We need our own sewer inspection crawler: a tethered, wheeled robot that drives up a live pipe, films it, listens for the echo of a blockage ahead and measures the bore with a laser scanner. Our survey crews will use it and our own workshop will build and repair it, about 20 a year. Seals, drives and sensors therefore have to be changeable with ordinary tools. Reliability comes before price: treat it as a premium tool, because digging out a dead one costs far more than good parts.

The pipes are 400 to 600 mm inside, wet, slimy and sometimes flooded. The camera's axis has to rise to at least 200 mm above the wheels' footing and drop to 100 mm or less. It must stay up if the power fails. If the raised camera catches while we haul the robot back, it should fold down, not break. With the camera down, keep the robot under 550 mm long (tether unplugged) so it can be turned in a manhole, and under 12 kg so one person can carry it. It goes down the manhole hanging from a hook. It should do 0.2 m/s, and pull 40 N of tether drag. The tail has to take an 800 N recovery pull. Make it IP68, for 0 to 40 °C; the crew also tests the hull with 1 bar of air inside. The kiosk at the manhole supplies 48 V with a stop button, and has about 60 W to give while driving.

For making it, we have our own mills, lathes and a small printer. Around us are sheet-metal, welding, casting, moulding, gear, grinding and plating firms, and a board assembler we use regularly.

## Design

**What the pipe and the crew ask for**

The 200 mm and 100 mm camera heights mean a lift of at least 100 mm on a vehicle that also has to be short. I allow 10.3 kg, about 101 N, for the loads. At a friction of 0.8 the three tyres on one side can resist at most 0.8 × 101 / 2 = 40 N. On a 45 mm wheel radius that is 1.8 N m, so a drive of 2 N m per side, with a 3 N m peak for seal and gear losses, covers even a turn on the spot.

**Six wheels, two motors**

Four wheels on a 216 mm wheelbase would leave 126 mm between tyres, with the belly only 12 mm up, and a raised pipe joint could ground it. Six 90 mm wheels at 108 mm pitch leave 18 mm gaps.

A 22 mm gearmotor is 76 mm long and cannot lie across the 50 mm hold. Two lie lengthwise instead, side by side, and turn the middle axles through mitre gears. Behind each side cover, 54-tooth module 1 gears and idlers pass the drive to the end axles. If one end wheel takes all 2 N m, the tooth force is 2,000 / 27 = 74 N, which is light for a 5 mm steel gear. At 55 rpm the robot does 0.26 m/s.

**Keeping sewage out of the axles**

Each axle runs in two 6800 bearings. Outside them two lip seals stand back to back, one holding air in and one keeping water out. They run on a hardened 420 stainless sleeve, which is replaced when it wears. The seal boss reaches inside the hollow hub, so the wheel stays close to its bearings.

With 1 bar inside, the deck lid sees about 54 × 258 mm × 0.1 N/mm² = 1,400 N. Twelve M3 screws carry 117 N each. A pressure sensor on the driver board gives a leak warning.

**Raising the camera and keeping it level**

A telescopic mast loses. For 100 mm of travel, two sliding stages with 25 mm of overlap each make it 75 mm tall when closed. It would stand on a deck at 83.5 mm, so a camera on top could not get down to 100 mm. A single swinging arm would tilt the view by 45°.

I use a parallelogram of 220 mm arms and links that swings from 5° to 50°. The camera's axis moves from 85 to 234 mm, and a bay in the body's nose takes the lowered head carrier. The arms and links are laser-cut stainless, with their bush seats bored afterwards. That accuracy matters: at 5° the arm and link lines are only 14 mm apart, so a 0.1 mm length error moves the ring's face by 0.1 × 152 / 14 = 1.1 mm.

**Holding, and letting go**

The head weighs about 2.0 kg and the arm group about 2.4 kg. With the lift down they ask 4.3 + 2.2 = 6.5 N m; I rate the lift at 10. A spur reduction would need a brake. A one-start worm on a 30-tooth bronze wheel needs none at ordinary friction. With the same gearmotor and a poor 31 % efficiency it gives 2 × 30 × 0.31 = 18.6 N m.

The worm's lead angle is 4.8°, so very good grease could let it creep. The 186:1 gearhead behind it then resists.

A tolerance ring between wheel and shaft slips at 20 N m. Just before it slips, an upward knock on the lowered ring can reach (20 + 6.5) / 0.219 = 121 N. Through the 14 mm separation this puts about 600 N on each arm and link pivot, which sizes their pins and acetal bushes. The lift shaft runs in bushes in two bolted cheeks, 42 mm apart. The tower between them seals the shaft but doesn't carry it.

**Where the electronics go**

The hold takes the motors, the 48 to 24 V converter and the driver board. The computer is 56 mm wide and the hold 50, so the computer gets its own sealed enclosure on the arms. Its processor is cooled through an aluminium bridge to the wall, and the other modules through soft pads to the lid.

**Three senses on one head**

The camera sits in the 76 mm bore of a ring with eight microphones on a 130 mm circle, so neither blocks the other. At the 5° position the 145 mm ring clears the floor by 12 mm. The laser scanner stands above and behind the ring, tilted 33° forward, and its beam passes about 7 mm over the rim. The speaker is in the scanner's housing. The camera plugs in blind behind one lock screw, and a dowel clocks it before the contacts meet.

**Making twenty**

At this volume no casting pattern or injection mould pays for itself. The body, covers and most housings are milled from 6061-T6. This asks for pocket corners that a cutter can reach and bores that are cut in few set-ups. Axles, hubs and pins are turned stainless. The tyres justify a simple two-part press mould at 120 a year. The board plate and switch holder are printed in nylon powder.

Bought parts include the gearmotors, bearings, seals, mitre gears, worm wheel, connectors, camera module and lidar.

**Cables**

The tether socket sits between two M8 eyes that take the pull, so the contacts carry none. The payload cable leaves the tail upward and outward and bows to the enclosure. The camera cable slides in a duct between the arms. Outside cables have a plug at one end, so a sensor comes off without opening both housings.

**Assembly and service**

Axles and gears go in first, then the side covers. The converter's leads are laid on the floor, and the dowelled drive unit is lowered over them. Its dowels can be pulled, so it returns to the same mesh. The lift's drive and main arms are built on the deck lid and go on as one unit. The enclosure, head, ring and cables follow, then the bridles and wheels. A wheel comes off with one screw, which also frees the seal sleeve.

**Check against the brief**

- Camera height: met, 85 to 234 mm. In a 400 mm pipe the lift must stop at about 220 mm, or the cable's arch touches the roof.
- Pipe bore, 400 to 600 mm: the rigid parts fit. With the lift down, the slack bridle loops may rub the wall or wheels; to be tested, and clipped up if they do.
- Length: met, about 455 mm with the head down, against 550.
- Mass: met on estimates of 9 to 10.3 kg against 12; to be weighed.
- Speed: met, 0.26 m/s against 0.2, as long as the power limit below doesn't slow the wheels.
- Tether drag: the motors manage it, since 40 N needs 0.9 N m per side. The tyres need a friction of 0.40 to 0.45 on slime, depending on the final mass; to be tested. Ballast up to 12 kg would only bring that to 0.34, so tyres that still slip need another rubber or tread.
- Recovery pull: met. An uneven shackle can put all 800 N on one eye, which would overload an M6 eye rated at 700 N. So the eyes are M8, rated at 1,400 N. Their threads leave 1.6 mm of wall to the hold, and a shim stands each ring upright, clear of the tether's plug.
- Holding without power: to be tested with fresh grease; if it creeps, the lift motor needs a brake.
- Folding when caught: missed with the head nearly down. With the head's weight helping, the clutch yields at about 100 N of backward haul at 50°, but needs about 190 N at 20° and 700 N at 5°. The crew must not haul hard on a caught head that is nearly down. A recovery can pull with 800 N, and at the ring's lower edge, 105 mm below the arms' front pivots, that puts 800 × 105 / 14 = 6,000 N on the linkage: 3,000 N a side, five times what sized its pivots. The arm and link lines must lie further apart and the arms, links and pivots be strengthened, which may add mass; room for this is still to be found, as the link eyes clear the deck lid by only 0.5 mm. The model that follows doesn't have this yet, and that holds up its release.
- Power: met by a limit. Two motors at 0.9 A and a 0.8 A payload at 24 V would make 62 W before converter losses. So the driver board has a current sensor on its 24 V supply, and its controller slows the wheels at 2.0 A. That is 48 W, or 53 W ahead of a 90 % converter, which leaves 7 W for the tether; one that loses more needs a lower limit. The 40 N drag alone asks about 0.4 A of each motor, 1.6 A with the payload. That leaves 0.2 A a motor for seal and gear losses, which have to be measured; beyond it, the wheels are slowed. Hard turns take longer.
- IP68, 1 bar and 0 to 40 °C: to be tested. The microphone membranes are the likely limit on depth. IP68 also needs a depth and a time, which the buyer has yet to name.
- Hanging from a hook: met for strength. A two-leg sling, which isn't in the model yet, has to put one leg on each side's loop. Lifting gear asks for four times the robot's 101 N, which is 202 N a side. If the deck eye's end takes all of that, the 40 mm lever of its pin makes 8 N m. A 6 mm neck would see 380 N/mm² and bend, as 316 yields at about 205; the 8 mm neck sees 160, the eye's foot at most about 190 and an anchor 140. Balance is to be tested.
- Repair with ordinary tools: met for wheels, sleeves, camera and drive unit; the axle lip seals are pressed into their covers from outside and have to be hooked out, which is to be tested. Screws also hold the lift drive, lidar and microphone board; the lift's lip seals, behind its arms, and its limit switches, whose holder is glued in, need the same test.
- Cost: not costed.
- Filming, echo and bore measurement: not shown; the picture, the echo's range and the slanted scan's error need trials in a pipe.
- Reliability: not shown; seals, drives and moving cables need an endurance run.

Two compromises remain. The 12 mm ground clearance is small, and a 216 mm wheelbase on a 110 mm track scrubs its tyres in every turn. Whether the joints and silt in the crews' pipes pass under 12 mm has to be asked; if not, the wheels must grow.

design.py (build123d, millimetres) builds the pieces and their assembly, and ends with product, the parts list, where each made piece names the folder of its shop programs. Its other words: bodies: what moves as one, the first standing still; joins: how the copies of a body hold; joints: a tree, each at 0 in the pose drawn; loops: pins that close a linkage; couples: gears, screws, belts and cables; rolls: how it runs on the floor; cables: drawn only; order: each copy with the way it comes from, and how far; show: about six seconds of the product at work; along: threaded on before the wire is fixed; slings: cloth or cord fast to two bodies; yearly: how many are made in a year; spec: the ratings, loads, sizes and flows of such a product; drives: what moves each axis; tools: tool points with their payload; tolerances: datums, sizes and fits that matter, by piece. Part 1 of 4:

FILE: design.py
"""A six-wheeled sewer crawler with a powered lift, a camera, a microphone ring and a laser scanner.

Chassis pieces lie in the robot's frame: x to its left, y to the rear, z up, from the floor under the middle axle.
Pieces on the lift lie in the arm's frame: x along the arm from its pivot, y to the left, z square to the arm.
Pieces of the head lie in the head's frame: x to the left, y up, z forward along the camera's axis.
Round pieces stand on their own axis, z.
"""

from functools import cache
from math import acos, atan, cos, degrees, hypot, pi, radians, sin, sqrt, tan

from build123d import *


# ---- Shop standards
PITCH = {2: 0.4, 2.5: 0.45, 3: 0.5, 4: 0.7, 5: 0.8, 6: 1, 8: 1, 10: 1.5, 12: 1.5, 22: 1.5}
CLEAR = {2: 2.4, 2.5: 2.9, 3: 3.4, 4: 4.5, 5: 5.5}
HEAD = {2: 3.8, 2.5: 4.5, 3: 5.5, 4: 7}  # ISO 4762
lead_in = 0.4
seal_lead, seal_ramp = 0.5, 0.5 / tan(radians(30))  # the lead-in that an O-ring enters by: its width and its length
tight, slip, bearing_fit = 0.02, 0.04, 0.01  # the steps of press fits, slip fits and bearing fits
cord, groove_w, groove_deep, groove_off = 1.5, 2, 1.15, 2.2  # O-ring cord, its groove, and how far that lies from the opening

# ---- Body
axle_z, axle_pitch = 45, 108
axles = (-axle_pitch, 0, axle_pitch)
idlers = (-axle_pitch / 2, axle_pitch / 2)
body_half, body_low, deck_z = 36, 12, 78
nose_y, nose_r, chin_r = -141, 10, 8
tail_y, tail_r = 164, 6
bay_half, bay_back, bay_floor, bay_r, bay_edge = 24.5, -106, 34, 5.5, 1.5
pane_at, pane_w, pane_h, pane_t, pane_sunk = (-13, 60), 9, 11, 1.5, 0.5
pane_r = 3.2
vent_at, vent_seal_t = (-13, 50), 1
hold_half, hold_y, hold_r = 25, (-100, 154), 8.5  # the dry hold
floor_z, rear_floor_z, floor_step_y = 22, 24, 25
bilge_y, bilge_z = (36, 120), 17  # under the driver board
cover_t, cover_edge = 5, 1.5
room_x, room_r, room_top = 31.5, 28.7, 38.2  # the gear room
wedge_rise = 24  # the cover screws stand in the wedges between the gears
cover_screws_at = [(axle_pitch / 4 * k, axle_z + s * wedge_rise) for k in (-5, -3, -1, 1, 3, 5) for s in (-1, 1)]
lid_y, lid_half, lid_t = (-105, 162), 35.5, 3
crown_front, crown_half, crown_z = -102, 22.5, 83.5
channel_y, channel_z = (-92, 152.5), 81  # under the deck
lid_screw_x, lid_screws_y, eye_screws_y = 31.5, (-87.5, 20.5, 91, 146), (-74.5, -33.5)
tether_z, tether_screws, tether_bore = 42, 11, 20
valve_at, payload_at, payload_rise = (20, 66), (-20, 66), 45  # the angled plug points up and outward, away from valve and tether
tow_eyes_at, tow_thread, tow_pitch = [(s * 30, tether_z) for s in (-1, 1)], 13, 1.25  # M8, for the shackles of the tether's strength member

# ---- Wheel drive, all within the body
module, teeth, gear_w, gear_boss, backlash = 1, 54, 5, 1.2, 0.1
axle_d, bearing_d, bearing_w, abutment_d, relief_d = 10, 19, 5, 12.5, 15  # ISO 15 size 6800
bearing_seat = bearing_d - bearing_fit  # for a ring that turns; the rings that stand still slide into their seats
inner_bearing_x = room_x - bearing_w
gear_x = room_x + gear_boss
collar_x, collar_w = gear_x + gear_w, 1.2
outer_bearing_x, end_play, axle_shim_t = collar_x + collar_w, 0.2, 0.15  # the shim is on the two drive axles
seal_x, seal_w, track_d, seal_d = 45, 4, 14, 22  # two pressure lip seals 14 x 22 x 4, back to back on a hard sleeve
boss_x, boss_d = seal_x + 2 * seal_w + 0.5, 28
sleeve_x, sleeve_seal_x = outer_bearing_x + bearing_w, 49.5
key_w, key_l, key_sunk = 3, 6, 1.8  # DIN 6885 A
pin_d = 8
mitre_teeth, mitre_face, mitre_back, mitre_seat, mitre_bore, mitre_flats = 20, 4.3, 13, 6, 8, 6.5
mitre_flat_at = mitre_flats / 2 - slip
pinion_d, pinion_front, shim_t = 10, -14, 0.5
pinion_journal, pinion_bearing_d, pinion_bearing_w = 6, 15, 5  # ISO 15 size 696, on an m5 seat
pinion_bearing_y = mitre_back + shim_t
motor_d, motor_l, motor_x, motor_face_y = 22, 76, 11.5, -20
motor_pilot, motor_circle, motor_wall = 12, 17, 3
mitre_shoulder_x = motor_x + mitre_back + shim_t
output_d, output_flat, output_l, socket_deep = 6, 2.5, 14, 9  # the gearmotors' D shaft, and the socket that takes it
mount_top, mount_foot, foot_half, mount_y = 57, 11.5, 16, -3
mount_screws_at, mount_dowels_at = ([(0, mount_y + s * y) for s in (-1, 1)] for y in (3.75, 9.5))
mount_dowel_d, mount_dowel_l, mount_dowel_deep = 4, 16, 5
wire_way, notch_z = (20.5, 25.5), 28  # the power leads lie on the floor, under open notches in the drive unit
pinion_plate_t, hood_z, hood_slot = 6.5, (56.3, 58.3), 8
sight_d, sight_holes_at = 7, [(s * (motor_x + 8.5), 8.5) for s in (-1, 1)]  # over the two meshes
plate_screws_at, plate_dowels_at = ([(s * x, 28) for s in (-1, 1)] for x in (5.5, 12.5))
converter_y, converter_holes = -60, 60
power_at, power_w, power_h, power_ends, power_ear_at = (-3, 141), 8, 6, (-14, 10), (-10.5, 7.5)  # the 48 V connector between tether socket and converter
power_screw_at = tuple(a + b for a, b in zip(power_at, power_ear_at))
driver_y, driver_size, driver_holes = 78, (46, 112), (20, 96)
driver_plugs = {"supply": (18, -16.5), "left": (18.5, -33), "right": (-18.5, -33), "lift": (18.5, 0), "limit": (18.5, 32), "payload": (-18.5, 32), "tether": (-18.5, 46)}
standoff_l, board_t = 12, 1.6
plug_h = {"PH": 8, "XH": 10, "VH": 16.5, "GH": 7.3}  # JST plugs as mated

# ---- Wheels
wheel_r, tyre_x, tyre_w, tyre_crown, tyre_heel = 45, 46, 18.5, 5, 33
lugs, tread_deep = 30, 3
hub_r, hub_face_x, hub_flange_r, hub_flange_t = 29, 64, 32, 1.5
hub_seat_x, hub_wall, hub_boss_r, axle_flat = 60, 2, 9, 3.5
dome_r, dome_top_r, dome_x, dish_r, dish_x = 19, 14.5, 68.5, 11, 66
lock_r, lock_t = 7.5, 3

# ---- Lift
lift_angle, lift_low, lift_high, arm_l = 43, 5, 50, 220
stop_low, stop_high = 3.5, 55  # the hard stops, beyond the limit switches
pivot_y, pivot_z = 122, 98
link_ahead, link_below = 40, 10.5
link_y, link_z = pivot_y - link_ahead, pivot_z - link_below
arm_in, arm_t, arm_hub_r, arm_eye_r, arm_under = 12, 5, 12, 8.5, -6
arm_out = arm_in + arm_t
arm_notch, arm_back = -1, ((-7.5, 9.3), (14, 24.8))  # the edges that meet the stops
link_in, link_t, link_eye_r, link_edges = 26.5, 4, 6, (-1.5, 13)
bracket_half, bracket_y, tail_z = 19, (74, 164), 104
tower_half, tower_r, tower_way = 11.5, 28, 19.5
cheek_t, cheek_top, cheek_pad, cheek_screw_at, cheek_dowel_at = 4, 112, 5, (151, 95), (158, 90)
cheek_out, cheek_low = bracket_half + cheek_t, crown_z + 0.15
cap_d, cap_t = 15, 3
sleeve_d, sleeve_l, sleeve_collar, pivot_washer = 7, 7.8, 10, (4.3, 12, 1)
sleeve_seat, sleeve_spigot, sleeve_thread = 6, 7.5, 10  # each link pivot stands in a reamed seat, over its screw's thread
head_pin_d, bush_wall, bush_flange, bush_close = 8, 1, 0.7, 0.04
# The lift shaft runs in the cheeks; the tower only seals it
journal_d, journal_bore, journal_end, lift_flange, lift_seal_w = 16, 9, cheek_out + 0.1, (22, 1.4), 5
lift_bush_d, link_bush_d, arm_bush_d = (d + 2 * bush_wall for d in (journal_d, sleeve_d, head_pin_d))
# The worm drive
worm_module, wheel_teeth, worm_d, worm_l, worm_backlash = 1.5, 30, 18, 24, 0.16
worm_lead = pi * worm_module
worm_helix = degrees(atan(worm_module / worm_d))
worm_z = pivot_z - (worm_module * wheel_teeth + worm_d) / 2
wheel_w, wheel_hub_w, wheel_outside, pocket_half, pocket_r, pocket_fillet = 10, 10.6, 49, 5.5, 25.5, 4
shaft_d, shaft_flats, shaft_play, shaft_end = 14, 10, 0.06, cheek_out - 0.3
clutch_d, clutch_root, clutch_w = 19, 17, 9  # the tolerance ring between shaft and worm wheel
thrust_bore, thrust_d, thrust_w, thrust_reach, worm_neck = 10, 22, 6, 17, 13  # ISO 15 size 7900, one on each side of the worm
worm_end = thrust_reach + thrust_w
lift_motor_y, housing_back, housing_half, housing_waist = 93, 147, 16.9, 13
housing_low, housing_top, housing_cap_t = worm_z - 15, channel_z - shim_t, 2.5
housing_screw_x, groove_wall = 14, 0.8  # the tower's O-ring passes outside these screws, behind a wall
housing_screws_at = [(s * housing_screw_x, y) for y in (96, 143) for s in (-1, 1)]
tower_seat_half = housing_screw_x + CLEAR[3] / 2 + groove_wall - (groove_off - groove_w / 2)
housing_cap_screws = (19, 22)
housing_dowels_at, housing_dowel_l, housing_dowel_in = [(-9.5, 96), (8.5, 135)], 12, 3  # through bracket, deck and shim into the housing
# One magnet in the left arm passes two Hall switches in the tower's wall. Each comes on some 4 degrees before its end of the lift,
# has 40 mT there, more than twice its operate point, and stays on up to the hard stop
magnet_at, magnet_d, magnet_t, magnet_sunk = (18, -2.6), 6, 3, 0.3
hall_x, hall_hole, hall_size = 8.4, 4, (1.2, 2.8, 4)
hall_at = [(pivot_y - 14.5, pivot_z + 15.5), (pivot_y - 20, pivot_z - 4)]  # high, low
hall_span = (hall_at[1][0] - 2.5, hall_at[0][0] + 2.5)

# ---- Enclosure, in the arm's frame
box_x, box_half, box_z = (14, 169), 40, (25, 68)
top_x, top_z, top_flange = (23, 158), 105, 3.5
well_x, well_half, well_r, well_floor, ledge_z = (27, 154), 35, 6.5, 29, 34
box_screws_at = [(x, s * 31) for x in (18.5, 164) for s in (-1, 1)]
box_feet_at = [(31, 19), (152, 19.5)]
sump_x, duct_z = (38, 54), 9
duct_x, duct_edges, duct_screws_at = (78, 186), (3, 14.5), [(90, 7.5), (150, 7.5)]
fork_end, fork_half = 108, 5.5  # the duct's room for the camera cable's plug
computer_x, computer_holes = 114.5, (58, 49)  # Raspberry Pi hole pattern
audio_plugs = {"microphones": (20, 0), "scanner": (29, -8), "camera": (-28, 8), "feed": (-28, -10)}
plate_t, plate_rib, trough = 3, (2, 7), (20, 74)
ceiling_z, lid_pad_t, lid_pad_gap = top_z - 3, 3, 2.2  # each module is cooled through a soft pad to the lid
chip_at, chip_w, chip_h = (3, -4), 15, 2.5  # the computer's processor
bridge_half, bridge_t, bridge_z, bridge_seat_y = 12, 5, 50.8, 29  # the heat bridge from it to the wall
gap_pad_t, gap_pad_r, gap_pad_sunk = 1.5, 2.1, 0.5
bridge_x = computer_x + chip_at[0]
bridge_screws_at = [(bridge_x + s * 6.5, bridge_seat_y + 3) for s in (-1, 1)]
plug_z, plug_face, plug_half, plug_screws, plug_block_screw = 85, 184, 20, 12, 15.5
plug_foot_half, plug_foot_t, plug_foot_edge = 24.5, 9, 1
plug_way = 15  # passes the socket's lead with its plug
scan_gland_at, feed_gland_at = (-7, 53), (-15, 48)
anchor_at, anchor_r, anchor_t, anchor_circle, anchor_l = (193, 13), 17, 3, 25, 38
anchor_hole_at, anchor_hole = (0, -13.5), 2.5
side_screws_at, boss_t = [(188, 17.5), (198.5, 15)], 8.5

# ---- Bridle
eye_y, eye_z, eye_x, eye_t, eye_r, eye_tilt, eye_foot = -58, 92.5, 34.5, 6, 7, 6, 4
bridle_pin_d, bridle_tail_d, bridle_pin_l = 8, 6, 39.5  # the R-clip sits on the thinner tail
rope_d, rope_grip, bead_d, beads = 3, 14, 11.5, 18
bridle_curve = [(104.5, -54, 112), (126, -48.5, 136), (136, -38, 166), (131.5, -26, 198), (113, -16, 225)]

# ---- Head, in the head's frame
head_pivot = (32.5, -50)  # up, forward
link_pivot = (head_pivot[0] - link_below, head_pivot[1] + link_ahead)
carrier_half, carrier_y, carrier_back, neck_l, lug_r = 23, (-23.5, 37.5), -35, 22, 9
carrier_sole, sole_step = 4, 1
lock_at, lock_sunk = (-11, -6), 1.6
spigot_d, nose_d, socket_step, socket_floor, spigot_seal_z = 24, 16, -12, -19, -16  # the O-ring sits on the smaller step, clear of the lock screw's hole
# The camera's connector: each insert lies against a shoulder in a seat with a flat, and a dowel clocks the spigot before they meet
spigot_end, spigot_way, insert_z = socket_floor + 0.3, 8.3, (-17, -11, -5)
plug_seat_d, plug_flat, insert_d, insert_flat, insert_deep, insert_nose = 10, 4.25, 8, 3.25, 3, (7, 2.75)
spigot_dowel_z, spigot_dowel_l, spigot_dowel_out = 13, 6, 1.7
keyway_w, keyway_deep, keyway_z = 3.05, spigot_dowel_out + 2, spigot_dowel_z - 2
shaft_way, well_low, carrier_gland_y = ((-11, 11), (-29.5, -21)), 14, 20
carrier_cap_t, cap_screws_at = 4, [(s * 17.5, z) for s in (-1, 1) for z in (-7.5, -29)]
barrel_r, barrel_z, barrel_bore, barrel_floor = 39, (30, 53), 56, 31
camera_flange, camera_circle = 57, 69
camera_face, bezel_t, face_half, face_top = 80, 2, 21, 36.5
mask_size, lens_d, lens_ring, mask_screws = (35, 34), 24.5, (28, 0.8), (27, 26)
glass_d, window_t, window_lap = 30, 2, 1  # bezel and mask lap over the windows and clamp them on O-rings
window_play = 0.05  # under a window, so that only its O-ring presses it
lamp_y, lamp_d, strip_y, strip_size, led_x = 27.5, 14, -27.5, (30.5, 12.5), 6
bezel_screws_at = [(s * x, y) for s in (-1, 1) for x, y in ((10, 21), (17.5, -20.5))]
module_w, module_face, module_l, module_holes, module_ear = 30, 70, 36, (18, 39), 2
ring_r, ring_back, ring_rim, ring_front = 72.5, 76, 101, 102
ring_bore, throat_r, cone_r, flat_r, ledge_r, ledge_front = 38, 42, 47.5, 62, 63.7, 99.5
ring_split, ring_wall_r, ring_hub_r, ring_floor = 92, 69, 52, 80
sleeve_r, sleeve_back, set_screw_z = 47, 46, 50
dog_d, dog_l, ring_dowel_z = 2.5, 2, 48  # the set screws' points and the dowel that clocks the ring
ring_screws, ring_circle, ring_screw_seat = 6, 92, 94.5
mics, mic_circle, port_d = 8, 130, 1.5
mic_board_r, mic_screw_circle, membrane = (52.8, 68.2), 114, (5, 0.3)
port_room, tape_t, gasket_t, gasket_room = 3, 0.1, 1.5, 1  # the air on both sides of a membrane, its adhesive rim and its foam gasket
mic_plug_r, mic_plug_angle, mic_plug_floor = 59, 48, 78
ring_gland_at = (-45, 40.5)
post_half, post_t, post_top, post_screws_at = 28, 9, 61, [(-18, 39), (18, 39)]
shelf_half, shelf_z, shelf_t, shelf_screw_x = 30, (23, 50), 8, 23.5
scanner_bolts_at = [(-14, 31), (14, 31)]

# ---- Scanner, in its own frame: y along its lid to the rear, z along its axis
scan_tilt, scan_corner = 33, (89, 78)
scan_half, scan_l, scan_tail, scan_lid_t, scan_under = 34, 49.5, 59, 4, -26
scan_y, puck_r, puck_h, puck_cap = 24.75, 21, 13, 2
scan_well, scan_well_r, scan_floor, scan_outlet = ((-27, 27), (4.5, 45)), 9, -22.5, (-18, -15)
scan_screws_at = [(s * 30, y) for s in (-1, 1) for y in (3.5, 46)]
scan_lobe, scan_tail_half, scan_boss_z, scan_corner_r, scan_lid_edge = 41, 31, -16, 3.5, 0.8
lidar_w, lidar_h, lidar_ears, turret_d = 38.6, 20, 46.8, 35
speaker_at, speaker_d = (-8, -14.5), 13


# ---------------------------------------------------------------- Features that many pieces share
X, Y, Z = Vector(1, 0, 0), Vector(0, 1, 0), Vector(0, 0, 1)
SIDES = (1, -1)  # left, right
FOOT = (Align.CENTER, Align.CENTER, Align.MIN)


def polar(r, angle):
    return r * cos(radians(angle)), r * sin(radians(angle))


def circle_of(d, count, start=0):
    return [polar(d / 2, start + 360 * k / count) for k in range(count)]


def corners_of(w, h, centre=(0, 0)):
    return [(centre[0] + a * w / 2, centre[1] + b * h / 2) for a in SIDES for b in SIDES]


def outline(*corners):
    """A polygon; a third number rounds that corner."""
    with BuildSketch() as sketch:
        Polygon(*[c[:2] for c in corners], align=None)
        for u, v, r in [c for c in corners if len(c) == 3]:
            fillet(sketch.vertices().sort_by_distance((u, v, 0))[0], r)
    return sketch.sketch


def oblong(us, vs, r=0):
    (u0, u1), (v0, v1) = sorted(us), sorted(vs)
    return outline(*[(*c, r) if r else c for c in ((u0, v0), (u1, v0), (u1, v1), (u0, v1))])


def span(half, centre=0):
    return centre - half, centre + half


def disc(d, *centres):
    with BuildSketch() as sketch:
        with Locations(*(centres or [(0, 0)])):
            Circle(d / 2)
    return sketch.sketch


def slot(length, width, centre=(0, 0), angle=0):
    with BuildSketch() as sketch:
        with Locations(centre):
            SlotOverall(length, width, rotation=angle)
    return sketch.sketch


def hexagon(flats):
    with BuildSketch() as sketch:
        RegularPolygon(flats / 2, 6, major_radius=False)
    return sketch.sketch


def flatted(d, *flats):
    """A circle cut off at these heights: a D or a double D."""
    with BuildSketch() as sketch:
        Circle(d / 2)
        for at in flats:
            with Locations((0, at + (d if at > 0 else -d) / 2)):
                Rectangle(d, d, mode=Mode.SUBTRACT)
    return sketch.sketch


def station(axis, at):
    """The sketch plane square to an axis: (y, z) for X, (x, z) for Y, (x, y) for Z."""
    return Plane.YZ.offset(at) if axis == X else Plane.XZ.offset(-at) if axis == Y else Plane.XY.offset(at)


def pad(sketch, axis, a, b, mode=Mode.ADD):
    extrude(station(axis, min(a, b)) * sketch, amount=abs(b - a), dir=axis, mode=mode)


def pocket(sketch, axis, a, b):
    pad(sketch, axis, a, b, Mode.SUBTRACT)


def turn(*profile, mode=Mode.ADD):
    """Revolves (radius, z) corners about z."""
    revolve(Plane.XZ * outline(*profile), Axis.Z, mode=mode)


def mouths(points, axis, at, way):
    """A plane for each hole that starts at this station and runs along the axis (way 1) or against it (way -1)."""
    return [Plane(station(axis, at).from_local_coords(p), z_dir=axis * way) for p in points]


def drill(planes, d, depth, sink=0):
    """Holes; sink is the diameter of a 90 degree countersink or lead-in."""
    with Locations(*planes):
        Cylinder(d / 2, depth, align=FOOT, mode=Mode.SUBTRACT)
        if sink:
            Cone(sink / 2, d / 2, (sink - d) / 2, align=FOOT, mode=Mode.SUBTRACT)


def bore(planes, d, depth):
    drill(planes, d, depth, d + 2 * lead_in)


def seal_bore(planes, d, depth):
    """A bore that an O-ring is pushed into."""
    with Locations(*planes):
        Cylinder(d / 2, depth, align=FOOT, mode=Mode.SUBTRACT)
        Cone(d / 2 + seal_lead, d / 2, seal_ramp, align=FOOT, mode=Mode.SUBTRACT)


def output_socket(z):
    """Takes a gearmotor's D shaft; the drilled hole runs on, for the broach's chips."""
    drill(mouths([(0, 0)], Z, z, 1), 2 * output_flat - 0.2, socket_deep + 2, output_d + 2 * lead_in)
    pocket(flatted(output_d, output_flat), Z, z, z + socket_deep)


def tap(planes, d, depth, pitch=0):
    """Blind threads, drilled three pitches deeper."""
    pitch = pitch or PITCH[d]
    drill(planes, d, depth)
    drill(planes, d - pitch, depth + 3 * pitch)


def countersink(planes, d, depth):
    drill(planes, CLEAR[d], depth, 2.24 * d)  # ISO 10642


def counterbore(planes, d, depth, sunk):
    drill(planes, CLEAR[d], depth)
    drill(planes, HEAD[d] + 0.5, sunk)


def grown(us, vs, r, by):
    return oblong((us[0] - by, us[1] + by), (vs[0] - by, vs[1] + by), r + by)


def seal_groove(shape, axis, at, way):
    """The O-ring groove round an opening; shape(by) gives the opening grown by so much."""
    with BuildSketch() as band:
        add(shape(groove_off + groove_w / 2))
        add(shape(groove_off - groove_w / 2), mode=Mode.SUBTRACT)
    pocket(band.sketch, axis, at, at + way * groove_deep)


def shaft_groove(d, z):
    """The corners of an O-ring groove in a shaft, about z."""
    r, root = d / 2, d / 2 - groove_deep
    return (r, z - groove_w / 2), (root, z - groove_w / 2), (root, z + groove_w / 2), (r, z + groove_w / 2)


def half_tooth(m, count, play, r):
    """Half the angle that an involute tooth of 20 degrees takes up at this radius."""
    pitch_r = m * count / 2
    roll = lambda r: acos(min(pitch_r * cos(radians(20)) / r, 1))
    involute = lambda r: tan(roll(r)) - roll(r)
    return degrees((pi * m / 2 - play) / (2 * pitch_r) + involute(pitch_r) - involute(r))


def gear_outline(m, count, play):
    """The first tooth is on +x."""
    pitch_r = m * count / 2
    flank = lambda k, s: [polar(r, 360 * k / count + s * half_tooth(m, count, play, r)) for r in (pitch_r - 1.25 * m, pitch_r, pitch_r + m)]
    with BuildLine() as tooth:
        ThreePointArc(*flank(0, -1))
        Line(flank(0, -1)[2], flank(0, 1)[2])
        ThreePointArc(*flank(0, 1)[::-1])
        Line(flank(0, 1)[0], flank(1, -1)[0])
    return Face(Wire([edge.rotate(Axis.Z, 360 * k / count) for k in range(count) for edge in tooth.edges()]))


# ---------------------------------------------------------------- Openings that an O-ring runs round
def gear_room(by=0):
    """Five circles, blended round the cover screws."""
    r, step = room_r + by, axle_pitch / 2
    reach = hypot(step / 2, wedge_rise)
    dy, dz = r * step / 2 / reach, r * wedge_rise / reach
    with BuildSketch() as sketch:
        with BuildLine():
            for s in SIDES:
                for y in (-2 * step, -step, 0, step):
                    ThreePointArc((y + dy, axle_z + s * dz), (y + step / 2, axle_z + s * (wedge_rise - reach + r)), (y + step - dy, axle_z + s * dz))
                for y in (-step, 0, step):
                    ThreePointArc((y - dy, axle_z + s * dz), (y, axle_z + s * r), (y + dy, axle_z + s * dz))
                ThreePointArc((s * (axle_pitch - dy), axle_z + dz), (s * (axle_pitch + r), axle_z), (s * (axle_pitch - dy), axle_z - dz))
        make_face()
    return sketch.sketch


def hold(by=0):
    return grown(span(hold_half), hold_y, hold_r, by)


def tower_seat(by=0):
    return grown(span(tower_seat_half), (87, 154.5), 3, by)


def well(by=0):
    return grown(well_x, span(well_half), well_r, by)


def carrier_well(by=0):
    return grown(*shaft_way, 4.2, by)


def scanner_well(by=0):
    return grown(*scan_well, scan_well_r, by)


def round_seat(d):
    return lambda by=0: disc(d + 2 * by)


plug_seat, camera_seat, ring_seat = round_seat(plug_way), round_seat(barrel_bore), round_seat(94.6)
# A window's O-ring lies under its rim
window_seat = groove_off + groove_w / 2 - 0.1
glass_seat, lamp_seat = round_seat(glass_d - 2 * window_seat), round_seat(lamp_d + 2 * (window_lap - window_seat))


def strip_seat(by=0):
    return slot(*[size + 2 * (window_lap - window_seat + by) for size in strip_size])


# ---------------------------------------------------------------- Chassis
def flank():
    return outline((nose_y, body_low, chin_r), (tail_y, body_low, tail_r), (tail_y, deck_z, tail_r), (nose_y, deck_z, nose_r))


def make_body():
    with BuildPart() as body:
        pad(flank(), X, -body_half, body_half)
        # The bay that the lowered head sinks into, with its broken edges
        mouth = lambda by: grown(span(bay_half), (bay_floor, deck_z + 20), 4.5, by)
        rim = lambda by: grown(span(bay_half), (nose_y - 20, bay_back), bay_r, by)
        pocket(mouth(0), Y, nose_y, bay_back - bay_r)
        pocket(rim(0), Z, bay_floor + 4.5, deck_z)
        loft([station(Y, nose_y) * mouth(bay_edge), station(Y, nose_y + bay_edge) * mouth(0)], ruled=True, mode=Mode.SUBTRACT)
        loft([station(Z, deck_z) * rim(1), station(Z, deck_z - 1) * rim(0)], ruled=True, mode=Mode.SUBTRACT)
        pocket(oblong(span(pane_w / 2 + 0.1, pane_at[0]), span(pane_h / 2 + 0.1, pane_at[1]), pane_r), Y, bay_back, bay_back + pane_sunk)
        drill(mouths([vent_at], Y, bay_back, 1), 4, 8)
        # The hold
        pocket(hold(), Z, rear_floor_z, deck_z)
        pocket(oblong(span(hold_half), (hold_y[0], floor_step_y), hold_r), Z, floor_z, rear_floor_z)
        pocket(oblong(span(hold_half), bilge_y, hold_r), Z, bilge_z, rear_floor_z)
        seal_groove(hold, Z, deck_z, -1)
        tap(mouths([(s * lid_screw_x, y) for s in SIDES for y in lid_screws_y + eye_screws_y], Z, deck_z, -1), 3, 5.8)
        tap(mouths(mount_screws_at, Z, floor_z, -1), 4, 5.5)
        drill(mouths(mount_dowels_at, Z, floor_z, -1), mount_dowel_d, mount_dowel_deep)
        tap(mouths([power_screw_at], Z, rear_floor_z, -1), 3, 6)
        tap(mouths([(0, y) for y in span(converter_holes / 2, converter_y)], Z, floor_z, -1), 3, 6)
        tap(mouths(corners_of(*driver_holes, (0, driver_y)), Z, rear_floor_z, -1), 2.5, 6.5)
        # Gear rooms and bearing seats
        for s in SIDES:
            pocket(gear_room(), X, s * room_x, s * body_half)
            seal_groove(gear_room, X, s * body_half, -s)
            seats = mouths([(y, axle_z) for y in axles], X, s * room_x, -s)
            bore(seats, bearing_d, bearing_w)
            drill(seats, relief_d, bearing_w + 0.4)
            drill(seats[1:2], relief_d, room_x - hold_half)
            bore(mouths([(y, axle_z) for y in idlers], X, s * room_x, -s), pin_d, bearing_w)
            tap(mouths(cover_screws_at, X, s * body_half, -s), 3, 6.5)
        # Tail: tether socket, tow eyes, fill valve and payload socket
        bore(mouths([(0, tether_z)], Y, tail_y, -1), tether_bore, 12)
        tap(mouths(corners_of(2 * tether_screws, 2 * tether_screws, (0, tether_z)), Y, tail_y, -1), 3, 6)
        tap(mouths(tow_eyes_at, Y, tail_y, -1), 8, tow_thread + 1.5, tow_pitch)
        drill(mouths([valve_at, payload_at], Y, tail_y, -1), 10, 19)
    return body.part


def side_cover(s):
    face = body_half + cover_t
    with BuildPart() as cover:
        pad(flank(), X, s * body_half, s * face)
        chamfer(cover.faces().sort_by(Axis.X)[-1 if s > 0 else 0].edges(), cover_edge)
        # Bosses for the outer bearings and the lip seals
        centres, pins = [(y, axle_z) for y in axles], [(y, axle_z) for y in idlers]
        pad(disc(boss_d, *centres), X, s * face, s * boss_x)
        pocket(gear_room(), X, s * body_half, s * room_top)
        pad(disc(abutment_d, *pins), X, s * (collar_x + end_play), s * room_top)
        bore(mouths(centres, X, s * room_top, s), bearing_d, outer_bearing_x + bearing_w + end_play - room_top)
        drill(mouths(centres, X, s * room_top, s), relief_d, boss_x - room_top)
        bore(mouths(centres, X, s * boss_x, -s), seal_d, boss_x - seal_x)
        bore(mouths(pins, X, s * (collar_x + end_play), s), pin_d, 2.2)
        countersink(mouths(cover_screws_at, X, s * face, -s), 3, cover_t)
        # Set back under the tow eye's collar, which bears on the body alone
        drill(mouths([p for p in tow_eyes_at if s * p[0] > 0], Y, tail_y, -1), 22, 0.5)
    return cover.part


def make_left_side_cover():
    return side_cover(1)


def make_right_side_cover():
    return side_cover(-1)


def make_deck_lid():
    with BuildPart() as lid:
        pad(oblong(span(lid_half), lid_y, 5), Z, deck_z, deck_z + lid_t)
        pad(oblong(span(crown_half), (crown_front, lid_y[1] - 1), 4), Z, deck_z + lid_t, crown_z)
        chamfer(lid.faces().sort_by(Axis.Z)[-1].edges(), 0.8)
        countersink(mouths([(s * lid_screw_x, y) for s in SIDES for y in lid_screws_y], Z, deck_z + lid_t, -1), 3, lid_t)
        drill(mouths([(s * lid_screw_x, y) for s in SIDES for y in eye_screws_y], Z, deck_z, 1), CLEAR[3], lid_t)
        # The channel for the lift drive and the seat of the tower
        pocket(oblong(span(housing_half + 0.1), channel_y, 3.5), Z, deck_z, channel_z)
        pocket(oblong(span(pocket_half), (hall_span[0], pivot_y + 21.5), 2.5), Z, channel_z, crown_z)
        pocket(oblong((0, hall_x + 3), hall_span, 2.2), Z, channel_z, crown_z)
        seal_groove(tower_seat, Z, crown_z, -1)
        drill(mouths(housing_screws_at, Z, crown_z, -1), CLEAR[3], 3)
        drill(mouths(housing_dowels_at, Z, crown_z, -1), 3, 3)
    return lid.part


def make_nose_plate():
    with BuildPart() as pane:
        pad(oblong(span(pane_w / 2), span(pane_h / 2), pane_r), Z, 0, pane_t)
    return pane.part


def over_leads(low, top):
    """The outline of the drive unit's two walls: as wide as the hold, with an open notch over each power lead."""
    side = [(foot_half, low), (foot_half, notch_z, 3.2), (hold_half - 0.1, notch_z), (hold_half - 0.1, top)]
    return outline(*side, *[(-x, *rest) for x, *rest in side[::-1]])


def make_motor_mount():
    """Two dowels fix it on the body's floor; a shim behind each mitre gear then sets the mesh."""
    wall = motor_face_y + motor_wall
    with BuildPart() as mount:
        pad(oblong(span(foot_half), (wall, pinion_bearing_y)), Z, floor_z, floor_z + mount_foot)
        pad(over_leads(floor_z, mount_top), Y, motor_face_y, wall)
        drill(mouths(mount_screws_at, Z, floor_z, 1), CLEAR[4], mount_foot)
        drill(mouths(mount_dowels_at, Z, floor_z, 1), mount_dowel_d, mount_foot)
        tap(mouths(plate_screws_at, Y, pinion_bearing_y, -1), 3, 6.5)
        drill(mouths(plate_dowels_at, Y, pinion_bearing_y, -1), 3, 5)
        for s in SIDES:
            bore(mouths([(s * motor_x, axle_z)], Y, motor_face_y, 1), motor_pilot, motor_wall)
            drill(mouths([(s * motor_x + u, axle_z + v) for u, v in circle_of(motor_circle, 3, 270)], Y, motor_face_y, 1), CLEAR[2.5], motor_wall)
    return mount.part


hood_slot_end = mount_dowels_at[1][1] + hood_slot / 2


def make_pinion_plate():
    """It carries the pinions' bearings, and its hood keeps grease in and leads out of the mitre gears."""
    front, back, half = pinion_bearing_y, pinion_bearing_y + pinion_plate_t, hold_half - 0.1
    with BuildPart() as plate:
        pad(over_leads(floor_z + 0.5, hood_z[1]), Y, front, back)
        pad(oblong(span(half), hood_z), Y, motor_face_y + motor_wall + 0.2, front)
        pocket(oblong(span(half), (worm_z - motor_d / 2 - 0.5, hood_z[1])), Y, lift_motor_y - motor_l - 0.5, back)  # for the lift motor's end
        seats = mouths([(s * motor_x, axle_z) for s in SIDES], Y, front, 1)
        bore(seats, pinion_bearing_d + slip, pinion_bearing_w)
        drill(seats, pinion_bearing_d - 3, pinion_plate_t)
        drill(mouths(plate_screws_at, Y, front, 1), CLEAR[3], pinion_plate_t)
        drill(mouths(plate_dowels_at, Y, front, 1), 3, pinion_plate_t)
        # The way to the mount's screws and dowels, and the holes through which backlash and marking are checked
        pocket(oblong(span(hood_slot / 2), (motor_face_y, hood_slot_end)), Z, *hood_z)
        drill(mouths(sight_holes_at, Z, hood_z[1], -1), sight_d, hood_z[1] - hood_z[0])
    return plate.part


def mitre_flats_on(a, b):
    for s in SIDES:
        pocket(oblong(span(mitre_bore), (s * mitre_flat_at, s * mitre_bore)), Z, a, b)


def make_pinion_shaft():
    """z runs to the rear from the gears' apex. The mesh lies near its bearing, which leaves the gearmotor 28 % of the tooth force."""
    r, seat, journal = pinion_d / 2, mitre_bore / 2 - tight, (pinion_journal + bearing_fit) / 2
    shoulder, step, end = mitre_back - mitre_seat, mitre_back - 0.1, pinion_bearing_y + pinion_bearing_w
    with BuildPart() as shaft:
        turn((0, pinion_front), (r - lead_in, pinion_front), (r, pinion_front + lead_in), (r, shoulder), (seat, shoulder), (seat, step - lead_in), (seat - lead_in, step),
             (journal, step), (journal, end - lead_in), (journal - lead_in, end), (0, end))
        mitre_flats_on(shoulder, step)
        output_socket(pinion_front)
    return shaft.part


def axle(driven):
    """z runs outward from the robot's middle."""
    seat, track, end = (axle_d + bearing_fit) / 2, axle_d / 2 - slip / 2, dish_x - 0.3
    shoulder, stub = mitre_shoulder_x, mitre_bore / 2 - tight
    tip = shoulder - shim_t - mitre_seat
    start = [(0, tip), (stub - lead_in, tip), (stub, tip + lead_in), (stub, shoulder), (seat - lead_in, shoulder), (seat, shoulder + lead_in)]
    if not driven:
        start = [(0, inner_bearing_x), (seat - lead_in, inner_bearing_x), (seat, inner_bearing_x + lead_in)]
    with BuildPart() as shaft:
        turn(*start, (seat, collar_x), (abutment_d / 2, collar_x), (abutment_d / 2, outer_bearing_x), (seat, outer_bearing_x), (seat, seal_x - 1),
             (track, seal_x - 0.5), *shaft_groove(2 * track, sleeve_seal_x), (track, end - 0.6), (track - 0.6, end), (0, end))
        tap(mouths([(0, 0)], Z, end, -1), 5, 10.5)
        pocket(oblong(span(axle_d), (axle_flat - tight, axle_d)), Z, hub_seat_x - 0.5, end)
        pocket(slot(key_l, key_w, (0, collar_x - key_l / 2 - 0.1), 90), Y, axle_d / 2 - key_sunk, axle_d)
        if driven:
            mitre_flats_on(tip, shoulder)
    return shaft.part


def make_stub_axle():
    return axle(False)


def make_drive_axle():
    return axle(True)


def make_axle_gear():
    with BuildPart() as gear:
        pad(gear_outline(module, teeth, backlash), Z, 0, gear_w)
        pad(disc(abutment_d), Z, -gear_boss, 0)
        bore(mouths([(0, 0)], Z, gear_w, -1), axle_d, gear_w + gear_boss)
        pocket(oblong(span(key_w / 2), (0, axle_d / 2 + key_w - key_sunk + 0.2)), Z, -gear_boss, gear_w)
    return gear.part


def make_idler_gear():
    with BuildPart() as gear:
        pad(gear_outline(module, teeth, backlash), Z, 0, gear_w)
        bore(mouths([(0, 0)], Z, gear_w, -1), bearing_seat, gear_w)
    return gear.part


def make_idler_pin():
    foot, seat, nose, top = (pin_d + tight) / 2, (axle_d - bearing_fit) / 2, pin_d / 2 - tight, gear_boss + gear_w
    with BuildPart() as pin:
        turn((0, -4.6), (foot - lead_in, -4.6), (foot, -4.6 + lead_in), (foot, 0), (abutment_d / 2, 0), (abutment_d / 2, gear_boss), (seat, gear_boss),
             (seat, top - lead_in), (seat - lead_in, top), (nose, top), (nose, top + 1.6), (nose - lead_in, top + 1.6 + lead_in), (0, top + 1.6 + lead_in))
    return pin.part


def make_seal_sleeve():
    """The hard track of the lip seals. The wheel's screw clamps hub, sleeve and bearing ring against the axle's collar."""
    inside, r, length = (axle_d + tight) / 2, track_d / 2, hub_seat_x - sleeve_x
    with BuildPart() as sleeve:
        turn((inside, 1.1), (inside + lead_in, 0), (abutment_d / 2, 0), (r, 1.3), (r, length - 0.3), (r - 0.3, length), (inside, length))
    return sleeve.part


def make_grit_shield():
    grip, skirt, length = track_d / 2 - 0.05, boss_d / 2 + 0.5, hub_seat_x - boss_x - 0.8
    with BuildPart() as shield:
        turn((grip, lead_in), (grip + lead_in, 0), (skirt, 0), (skirt, -3.5), (skirt + 1.5, -3.5), (skirt + 1.5, 2), (grip + 2.5, 2), (grip + 2.5, length), (grip, length))
    return shield.part


def make_hub():
    seat, face, dome, dish = (x - tyre_x for x in (hub_seat_x, hub_face_x, dome_x, dish_x))
    with BuildPart() as hub:
        turn((0, seat), (hub_r - hub_wall, seat), (hub_r - hub_wall, 0), (hub_flange_r, 0), (hub_flange_r, hub_flange_t), (hub_r, hub_flange_t), (hub_r, face - 0.5),
             (hub_r - 0.5, face), (dome_r, face, 2), (dome_top_r, dome, 3), (dish_r, dome), (dish_r - 1, dish), (0, dish))
        turn((hub_boss_r, seat), (hub_r - hub_wall, seat), (hub_r - hub_wall, face - hub_wall), (hub_boss_r, face - hub_wall), mode=Mode.SUBTRACT)
        pocket(flatted(axle_d, axle_flat), Z, seat, dish)
    return hub.part


def make_tyre():
    bond, floor = hub_r + 0.03, wheel_r - tread_deep
    with BuildPart() as tyre:
        with BuildSketch(Plane.XZ):
            with BuildLine():
                Polyline((tyre_heel, tyre_w), (bond, tyre_w), (bond, hub_flange_t), (hub_flange_r + 0.2, hub_flange_t), (hub_flange_r + 0.2, 0), (wheel_r - 1.5, 0), (wheel_r, 1.5), (wheel_r, tyre_crown))
                RadiusArc((wheel_r, tyre_crown), (tyre_heel, tyre_w), -17)
            make_face()
        revolve(axis=Axis.Z)
        # Notches across the crown, and between them grooves that run down the shoulder
        notch = outline((floor, -0.7), (wheel_r + 1, -2), (wheel_r + 1, 2), (floor, 0.7))
        heel, crest = Vector(tyre_heel - 0.5, 0, tyre_w), Vector(wheel_r, 0, tyre_crown - 1.5)
        vee = Plane(heel, x_dir=Y, z_dir=crest - heel) * outline((-0.4, 0), (0.4, 0), (2.4, 5), (-2.4, 5))
        pitch = 360 / lugs
        extrude([notch.face().rotate(Axis.Z, pitch * k) for k in range(lugs)], amount=tyre_w, dir=Z, mode=Mode.SUBTRACT)
        groove = Solid.extrude(vee.face(), crest - heel)
        with PolarLocations(0, lugs, pitch / 2):
            add(groove, mode=Mode.SUBTRACT)
    return tyre.part


def make_wheel_lock():
    with BuildPart() as lock:
        turn((CLEAR[5] / 2, 0), (lock_r, 0), (lock_r, 1.5), (lock_r - 1.5, lock_t), (CLEAR[5] / 2, lock_t))
    return lock.part


def eye_frame(s):
    """A deck eye leans inward, so that the bridle leaves it rising; its origin is the mouth of its hole."""
    return Plane(Pos(s * eye_x, eye_y, eye_z) * Rot(0, -s * eye_tilt, 0))


def eye_axis(s):
    return Plane(eye_frame(s).origin, x_dir=Y, z_dir=eye_frame(s).x_dir * s)


def eye_screws(s):
    """The countersinks of a deck eye, in its own frame, looking down."""
    return [Plane(eye_frame(s).location.inverse() * p.location) for p in mouths([(s * lid_screw_x, y) for y in eye_screws_y], Z, deck_z + lid_t + eye_foot, -1)]


def deck_eye(s):
    ends = (eye_screws_y[0] - 5 - eye_y, eye_screws_y[1] + 5 - eye_y)
    with BuildPart() as eye:
        pad(outline((-eye_r, -eye_r), (eye_r, -eye_r), (eye_r, eye_r, 5), (-eye_r, eye_r, 5)), X, 0, s * eye_t)
        pad(oblong((-s * 11, s * eye_t), ends, 2), Z, -2 * eye_r, -eye_r)
        split(bisect_by=eye_screws(s)[0].offset(eye_foot), keep=Keep.BOTTOM)
        drill([p.offset(-0.8) for p in eye_screws(s)], CLEAR[3], eye_foot + 0.8, 2.24 * 3 + 1.6)
        drill(mouths([(0, 0)], X, 0, s), bridle_pin_d + 0.2, eye_t)
    return eye.part


def make_left_deck_eye():
    return deck_eye(1)


def make_right_deck_eye():
    return deck_eye(-1)


def make_bridle_pin():
    r, tail, collar = bridle_pin_d / 2, bridle_tail_d / 2, eye_t + 0.2
    with BuildPart() as pin:
        turn((0, -3.2), (tail - 0.8, -3.2), (tail, -2.4), (tail, 0.2), (r - 0.3, 0.2), (r, 0.5), (r, collar), (6.5, collar), (6.5, collar + 3), (5.2, collar + 4), (5.2, collar + 20), (3.8, collar + 22),
             (3.8, collar + bridle_pin_l - 0.5), (3.3, collar + bridle_pin_l), (0, collar + bridle_pin_l))
        drill(mouths([(0, 0)], Z, collar + bridle_pin_l, -1), rope_d, rope_grip + 1)
        drill(mouths([(0, -1)], X, -r, 1), 1.6, 2 * r)
    return pin.part


# ---------------------------------------------------------------- Lift
def swung(angle, x, z):
    """(y, z) of a point of the arm with the lift at this angle."""
    (c, s) = polar(1, angle)
    return pivot_y - x * c + z * s, pivot_z + x * s + z * c


def sleeve_seats(planes, depth):
    """Reamed seats for the link pivots' spigots, each over the thread of its screw."""
    drill(planes, sleeve_seat, depth, sleeve_seat + lead_in)
    drill(planes, sleeve_seat - 0.2, depth + 0.6)
    tap([p.offset(depth) for p in planes], 4, sleeve_thread)


def make_pivot_bracket():
    (front, back), dip = bracket_y, arm_hub_r + 0.7
    rest = lambda x: swung(stop_low, x, arm_notch)
    horn = lambda part: swung(stop_high, *[a + part * (b - a) for a, b in zip(*arm_back)])
    with BuildPart() as bracket:
        # The plinth: a horn stops the raised arms, and a rest the lowered ones
        pad(outline((front, crown_z), (back, crown_z), (back, tail_z, 2), (pivot_y + 22, tail_z, 6), (pivot_y + 16, horn(0.43)[1], 2), (*horn(0.43), 0.5), (*horn(0.25), 1),
                    (pivot_y + 15, pivot_z + 1, 6), (pivot_y + 15, pivot_z - dip, 6), (pivot_y - 17, pivot_z - dip, 6), (*rest(26), 2), (*rest(35), 2), (front, link_z + 4.5, 2)), X, -bracket_half, bracket_half)
        # The tower over the worm wheel
        with BuildSketch() as tower:
            add(disc(2 * tower_r, (pivot_y, pivot_z)))
            add(outline((pivot_y - 33, crown_z), (pivot_y + 32, crown_z), (pivot_y + 32, tail_z), (pivot_y, tail_z), rest(0), rest(33)))
            add(oblong(span(tower_r, pivot_y), (crown_z - 20, crown_z)), mode=Mode.SUBTRACT)
            fillet([v for v in tower.vertices() if abs(hypot(v.X - pivot_y, v.Y - pivot_z) - tower_r) < 0.01 and v.Y > crown_z + 1], 4.2)
        pad(tower.sketch, X, -tower_half, tower_half)
        section = oblong(span(pocket_half), (-10, pocket_r), pocket_fillet).face() & oblong(span(pocket_half), (0, pocket_r)).face()
        revolve(Plane((0, pivot_y, pivot_z), x_dir=X, z_dir=Z) * section, Axis((0, pivot_y, pivot_z), X), 180, mode=Mode.SUBTRACT)
        pocket(oblong(span(pocket_half), span(pocket_r, pivot_y), pocket_fillet), Z, crown_z, pivot_z)
        for y, z in hall_at:
            drill(mouths([(hall_x, y)], Z, crown_z, 1), hall_hole, z + hall_size[2] / 2 + 0.5 - crown_z)
        tap(mouths(housing_screws_at, Z, crown_z, 1), 3, 9)
        drill(mouths(housing_dowels_at, Z, crown_z, 1), 3, housing_top - housing_dowel_in + housing_dowel_l + 0.5 - crown_z)
        for s in SIDES:
            bore(mouths([(pivot_y, pivot_z)], X, s * tower_half, -s), seal_d, lift_seal_w)
            drill(mouths([(pivot_y, pivot_z)], X, s * tower_half, -s), tower_way, tower_half)
            sleeve_seats(mouths([(link_y, link_z)], X, s * bracket_half, -s), sleeve_spigot + 0.5 - cheek_t)
            tap(mouths([cheek_screw_at], X, s * bracket_half, -s), 4, 8.5)
            drill(mouths([cheek_dowel_at], X, s * bracket_half, -s), 3, 5)
    return bracket.part


def make_switch_holder():
    """A fork: its two prongs clock each other in the tower's holes, its foot stops under the tower, and each flat faces a Hall switch to the magnet."""
    prong, high = hall_hole - 0.4, hall_size[2]
    with BuildPart() as holder:
        pad(oblong((hall_x - 2.4, hall_x + 0.6), (hall_span[0] + 0.3, hall_span[1] - 0.3), 0.5), Z, channel_z + 0.3, crown_z)
        for y, z in hall_at:
            pad(Pos(hall_x, y) * Rot(0, 0, -90) * flatted(prong, 0.6), Z, crown_z, z - high / 2)
            pad(Pos(hall_x, y) * Rot(0, 0, -90) * flatted(prong, 0.1), Z, *span(high / 2, z))
    return holder.part


def cheek(s):
    """It carries the lift's main bearing; a dowel and the link pivot's spigot fix it on the bracket."""
    front, back = bracket_y
    with BuildPart() as plate:
        pad(outline((front + 2, cheek_low), (back, cheek_low), (back, tail_z, 1), (pivot_y + 2, cheek_top, 10), (pivot_y - 14, cheek_top, 10), (front + 2, tail_z - 1, 1)), X, s * bracket_half, s * cheek_out)
        pad(outline((pivot_y + 10, cheek_low), (back, cheek_low), (back, tail_z - 1.5, 1), (pivot_y + 17, tail_z - 1.5, 2), (pivot_y + 10, pivot_z - 2, 2)), X, s * cheek_out, s * (cheek_out + cheek_pad))
        bore(mouths([(pivot_y, pivot_z)], X, s * bracket_half, s), lift_bush_d, cheek_t)
        drill(mouths([(link_y, link_z)], X, s * bracket_half, s), sleeve_seat, cheek_t)
        drill(mouths([cheek_dowel_at], X, s * bracket_half, s), 3, cheek_t + cheek_pad)
        counterbore(mouths([cheek_screw_at], X, s * (cheek_out + cheek_pad), -s), 4, cheek_t + cheek_pad, 4.5)
    return plate.part


def make_left_cheek():
    return cheek(1)


def make_right_cheek():
    return cheek(-1)


def make_lift_shaft():
    """From the middle: the clutch's seat, a seal's track, an arm's flats and a journal's stub."""
    r, step, collar, root, stub = (shaft_d - shaft_play) / 2, arm_out - 0.4, (clutch_d - slip) / 2, clutch_root / 2, (journal_bore - tight) / 2
    side = [(root, clutch_w / 2 + 0.1), (collar, clutch_w / 2 + 0.1), (collar, wheel_hub_w / 2 - 0.3), (collar - 0.3, wheel_hub_w / 2), (r, wheel_hub_w / 2),
            (r, step - seal_ramp), (r - seal_lead, step), (stub, step), (stub, shaft_end - lead_in), (stub - lead_in, shaft_end), (0, shaft_end)]
    with BuildPart() as shaft:
        turn(*[(u, -z) for u, z in side[::-1]], *side)
        for s in SIDES:
            tap(mouths([(0, 0)], Z, s * shaft_end, -s), 4, 8.5)
            for t in SIDES:
                pocket(oblong(span(shaft_d), (t * (shaft_flats - shaft_play) / 2, t * shaft_d)), Z, s * arm_in, s * step)
    return shaft.part


def make_lift_journal():
    """It runs in the cheek's bush. The pivot cap clamps it, and the arm behind it, against the shaft's shoulder."""
    r, inside, length = (journal_d - shaft_play) / 2, journal_bore / 2, journal_end - arm_out
    with BuildPart() as journal:
        turn((inside, 0), (r, 0), (r, length - lead_in), (r - lead_in, length), (inside + lead_in, length), (inside, length - lead_in))
    return journal.part


def make_lift_bush():
    return flanged_bush(journal_d, cheek_t, *lift_flange)


def make_worm():
    """One start, right hand; z runs to the rear from under the lift's pivot."""
    tip, root, journal = worm_d / 2 + worm_module, worm_d / 2 - 1.25 * worm_module, (thrust_bore + bearing_fit) / 2
    width = lambda r: worm_lead / 4 + (r - worm_d / 2) * tan(radians(20))
    side = [(tip, worm_l / 2 - 1), (tip - 1, worm_l / 2), (worm_neck / 2, worm_l / 2), (worm_neck / 2, thrust_reach), (journal, thrust_reach),
            (journal, worm_end - lead_in), (journal - lead_in, worm_end), (0, worm_end)]
    with BuildPart() as worm:
        turn(*[(r, -z) for r, z in side[::-1]], *side)
        gap = Plane.XZ * outline((root, -width(root)), (tip + 0.3, -width(tip + 0.3)), (tip + 0.3, width(tip + 0.3)), (root, width(root)))
        coil = Solid.sweep(gap.face(), Wire([Edge.make_helix(worm_lead, worm_lead, worm_d / 2)]), is_frenet=True)
        for k in range(-4, 3):
            add(Pos(0, 0, k * worm_lead) * Rot(0, 0, 90) * coil, mode=Mode.SUBTRACT)
        output_socket(-worm_end)
    return worm.part


housing_cap_screws_at = corners_of(*housing_cap_screws, (0, worm_z))

def housing_plan():
    floor = pivot_y - worm_end
    side = [(housing_half, lift_motor_y, 1), (housing_half, floor), (housing_waist, floor + 4, 5.2), (housing_waist, housing_back - 11, 5.2), (housing_half, housing_back - 7), (housing_half, housing_back, 1)]
    return outline(*side, *[(-x, *rest) for x, *rest in side[::-1]])


def wheel_slot(half):
    return oblong(span(pocket_half), span(half, pivot_y), 2.2)


def lead_notch():
    return oblong((hall_x - 1.2, 2 * housing_half), (hall_span[0] + 0.5, hall_span[1] - 0.5), 2.2)


def make_worm_housing():
    """Closed under the worm and packed with grease; the Hall switches' leads run down outside its waist."""
    floor = pivot_y - worm_end
    with BuildPart() as housing:
        pad(housing_plan(), Z, housing_low, housing_top)
        bore(mouths([(0, worm_z)], Y, housing_back, -1), thrust_d + slip, housing_back - floor)
        drill(mouths([(0, worm_z)], Y, floor, -1), relief_d, floor - lift_motor_y - motor_wall)
        bore(mouths([(0, worm_z)], Y, lift_motor_y, 1), motor_pilot, floor - lift_motor_y)
        screws = mouths([(u, worm_z + v) for u, v in circle_of(motor_circle, 3, 270)], Y, floor, -1)
        drill(screws, CLEAR[2.5], floor - lift_motor_y)
        drill(screws, HEAD[2.5] + 0.3, floor - lift_motor_y - motor_wall)
        pocket(wheel_slot(thrust_reach - 0.5), Z, worm_z + 8, housing_top)
        pocket(wheel_slot(thrust_reach + 2), Z, housing_top - 1.5, housing_top)
        pocket(lead_notch(), Z, housing_top - 3.5, housing_top)
        drill(mouths(housing_dowels_at, Z, housing_top, -1), 3 + tight, housing_dowel_in + 0.5)
        drill(mouths(housing_screws_at, Z, housing_low, 1), CLEAR[3], housing_top - housing_low)
        tap(mouths(housing_cap_screws_at, Y, housing_back, -1), 3, 6.5)
    return housing.part


def make_housing_shim():
    """It sets the worm's centre distance: cut from 0.3 to 0.7 sheet, and chosen for 0.1 to 0.2 of backlash at the wheel."""
    with BuildPart() as shim:
        pad(housing_plan(), Z, 0, shim_t)
        pocket(wheel_slot(thrust_reach + 2), Z, 0, shim_t)
        pocket(lead_notch(), Z, 0, shim_t)
        drill(mouths(housing_screws_at + housing_dowels_at, Z, 0, 1), CLEAR[3], shim_t)
    return shim.part


def make_worm_cap():
    """Its spigot takes the worm's thrust from the rear bearing, through the shim that sets the end play."""
    r, spigot = thrust_d / 2 - tight, housing_back - pivot_y - worm_end - shim_t
    with BuildPart() as cap:
        pad(oblong(*[span(size / 2 + 3.2) for size in housing_cap_screws], 3), Z, 0, housing_cap_t)
        turn((r - 2.5, 0), (r - 2.5, -spigot), (r - lead_in, -spigot), (r, lead_in - spigot), (r, 0))
        drill(mouths(corners_of(*housing_cap_screws), Z, 0, 1), CLEAR[3], housing_cap_t)
    return cap.part


def make_main_arm():
    """In the flat: x along the arm, y toward the enclosure."""
    seat = arm_back[1][1]
    with BuildPart() as arm:
        with BuildSketch() as blank:
            add(outline((0, 0), (8, -8), (19.6, -8, 3), (25, arm_notch, 3), (37, arm_notch, 8), (48, arm_under, 8), (arm_l, arm_under), (arm_l, 6), (205, 23, 4), (172, 23), (166, seat), (140, seat, 4), (126, 12, 8),
                        (74, 12, 8), (58, seat, 4), (*arm_back[1], 4), arm_back[0]))
            add(disc(2 * arm_hub_r))
            add(disc(2 * arm_eye_r, (arm_l, 0)))
        pad(blank.sketch, Z, 0, arm_t)
        pocket(flatted(shaft_d, *span(shaft_flats / 2)), Z, 0, arm_t)
        drill(mouths([(arm_l, 0)], Z, 0, 1), arm_bush_d, arm_t)
        drill(mouths(box_feet_at, Z, 0, 1), CLEAR[4], arm_t)
        drill(mouths(duct_screws_at, Z, 0, 1), CLEAR[3], arm_t)
        drill(mouths(side_screws_at, Z, 0, 1), 4, arm_t)
        # In the left arm the limit magnet lies on this floor, south pole out, under a skin of epoxy
        drill(mouths([magnet_at], Z, arm_t, -1), magnet_d + 0.1, magnet_t + magnet_sunk)
    return arm.part


def make_side_link():
    under, over = link_edges
    with BuildPart() as link:
        with BuildSketch() as blank:
            add(outline((0, -3), (14, under, 10), (arm_l - 14, under, 10), (arm_l, -3), (arm_l + 4, 3.7), (arm_l - 7, over, 10), (7, over, 10), (-4, 3.7)))
            add(disc(2 * link_eye_r, (0, 0), (arm_l, 0)))
        pad(blank.sketch, Z, 0, link_t)
        drill(mouths([(0, 0), (arm_l, 0)], Z, 0, 1), link_bush_d, link_t)
    return link.part


def flanged_bush(inside, length, flange_d, flange_t):
    """Its bore closes to size as it is pressed in; the flange keeps it there."""
    r, bore_r, end = inside / 2 + bush_wall + tight, (inside + bush_close) / 2, length + flange_t
    with BuildPart() as bush:
        turn((bore_r, 0), (r - 0.2, 0), (r, 0.2), (r, length), (flange_d / 2, length), (flange_d / 2, end), (bore_r, end))
    return bush.part


def make_link_bush():
    return flanged_bush(sleeve_d, link_t, link_bush_d + 2, bush_flange)


def make_arm_bush():
    return flanged_bush(head_pin_d, arm_t, arm_bush_d + 2, bush_flange)


def make_pivot_sleeve():
    """A shoulder pin: the spigot takes the link's pull, and the collar, which the screw holds down, its moment."""
    r, seat, collar, inside, gap = (sleeve_d - slip) / 2, (sleeve_seat - tight) / 2, sleeve_collar / 2, 2.1, link_in - carrier_half - bush_flange - 0.2
    with BuildPart() as sleeve:
        turn((inside, -sleeve_spigot), (seat - 0.2, -sleeve_spigot), (seat, 0.2 - sleeve_spigot), (seat, 0), (collar, 0), (collar, gap), (r, gap), (r, sleeve_l - 0.2), (r - 0.2, sleeve_l), (inside, sleeve_l))
    return sleeve.part


def make_head_pin():
    r, end = (head_pin_d - slip) / 2, carrier_half - 0.1
    with BuildPart() as pin:
        turn((0, -end), (r - 0.5, -end), (r, 0.5 - end), (r, end - 0.5), (r - 0.5, end), (0, end))
        for s in SIDES:
            tap(mouths([(0, 0)], Z, s * end, -s), 4, 8.5)
    return pin.part


def make_pivot_cap():
    with BuildPart() as cap:
        turn((0, 0), (cap_d / 2, 0), (cap_d / 2, cap_t - 0.6), (cap_d / 2 - 0.6, cap_t), (0, cap_t))
        countersink(mouths([(0, 0)], Z, cap_t, -1), 4, cap_t)
    return cap.part


def make_cable_duct():
    with BuildPart() as duct:
        pad(oblong(duct_x, span(arm_in)), Z, *duct_edges)
        pocket(oblong(duct_x, span(3.5)), Z, duct_z - 3.5, duct_edges[1])
        pocket(oblong((duct_x[0] - 5, fork_end), span(fork_half), 3.2), Z, *duct_edges)
        for s in SIDES:
            drill(mouths(duct_screws_at, Y, s * arm_in, -s), 3, arm_in - 3)
    return duct.part


def make_enclosure():
    low, rim = box_z
    with BuildPart() as box:
        pad(oblong(box_x, span(box_half), 1), Z, low, rim)
        # Feet between the arms; the lower one is a sump for the camera cable
        pad(oblong((26, 60), span(arm_in), 1), Z, 13, low)
        pad(oblong((31, 60), span(arm_in), 1), Z, 1, 13)
        pad(oblong((142, 162), span(arm_in), 1), Z, duct_edges[1] + 0.5, low)
        for s in SIDES:
            tap(mouths(box_feet_at, Y, s * arm_in, -s), 4, 8.5)
        # The well for the boards
        (x0, x1), (a, b) = well_x, span(bridge_half, bridge_x)
        pocket(well(), Z, bridge_z, rim)
        pocket(outline((x0, -well_half, well_r), (x1, -well_half, well_r), (x1, well_half, well_r), (b, well_half, 5.2), (b, bridge_seat_y), (a, bridge_seat_y), (a, well_half, 5.2),
                       (x0, well_half, well_r)), Z, ledge_z, bridge_z)
        half, end = trough
        side = [(x0, well_half, well_r), (end, well_half, well_r), (end, half), (x1, half, well_r)]
        pocket(outline(*side, *[(x, -y, *rest) for x, y, *rest in side[::-1]]), Z, well_floor, ledge_z)
        pocket(oblong(sump_x, span(7), 5.5), Z, 3, well_floor)
        tap(mouths(bridge_screws_at, Z, bridge_z, -1), 3, 8)
        seal_groove(well, Z, rim, -1)
        tap(mouths(box_screws_at, Z, rim, -1), 3, 8)
        tap(mouths(corners_of(*computer_holes, (computer_x, 0)), Z, ledge_z, -1), 2.5, 5.8)
        drill(mouths([(0, duct_z)], X, 60, -1), 10, 10)
        drill(mouths([scan_gland_at], X, box_x[1], -1), 10, 18)
        drill(mouths([feed_gland_at], X, box_x[0], 1), 10, 16)
    return box.part


def make_heat_bridge():
    """From the top of the processor to the enclosure's wall: about 3.5 K/W with its pad."""
    with BuildPart() as bridge:
        pad(oblong(span(bridge_half, bridge_x), (chip_at[1] - chip_w / 2 - 1.5, well_half - 0.2), 1), Z, bridge_z, bridge_z + bridge_t)
        pocket(grown(span(chip_w / 2, bridge_x), span(chip_w / 2, chip_at[1]), gap_pad_r, 0.1), Z, bridge_z, bridge_z + gap_pad_sunk)
        drill(mouths(bridge_screws_at, Z, bridge_z, 1), CLEAR[3], bridge_t)
    return bridge.part


def make_enclosure_lid():
    rim = box_z[1]
    with BuildPart() as lid:
        pad(oblong(box_x, span(box_half), 1), Z, rim, rim + top_flange)
        pad(oblong(top_x, span(box_half), 1), Z, rim + top_flange, top_z)
        pocket(oblong((well_x[0], top_x[1] - 10), span(well_half + 0.5), well_r), Z, rim, ceiling_z)
        countersink(mouths(box_screws_at, Z, rim + top_flange, -1), 3, top_flange)
        drill(mouths([(0, plug_z)], X, top_x[1], -1), plug_way, 12)
        tap(mouths([(s * plug_block_screw, plug_z) for s in SIDES], X, top_x[1], -1), 3, 6.5)
    return lid.part
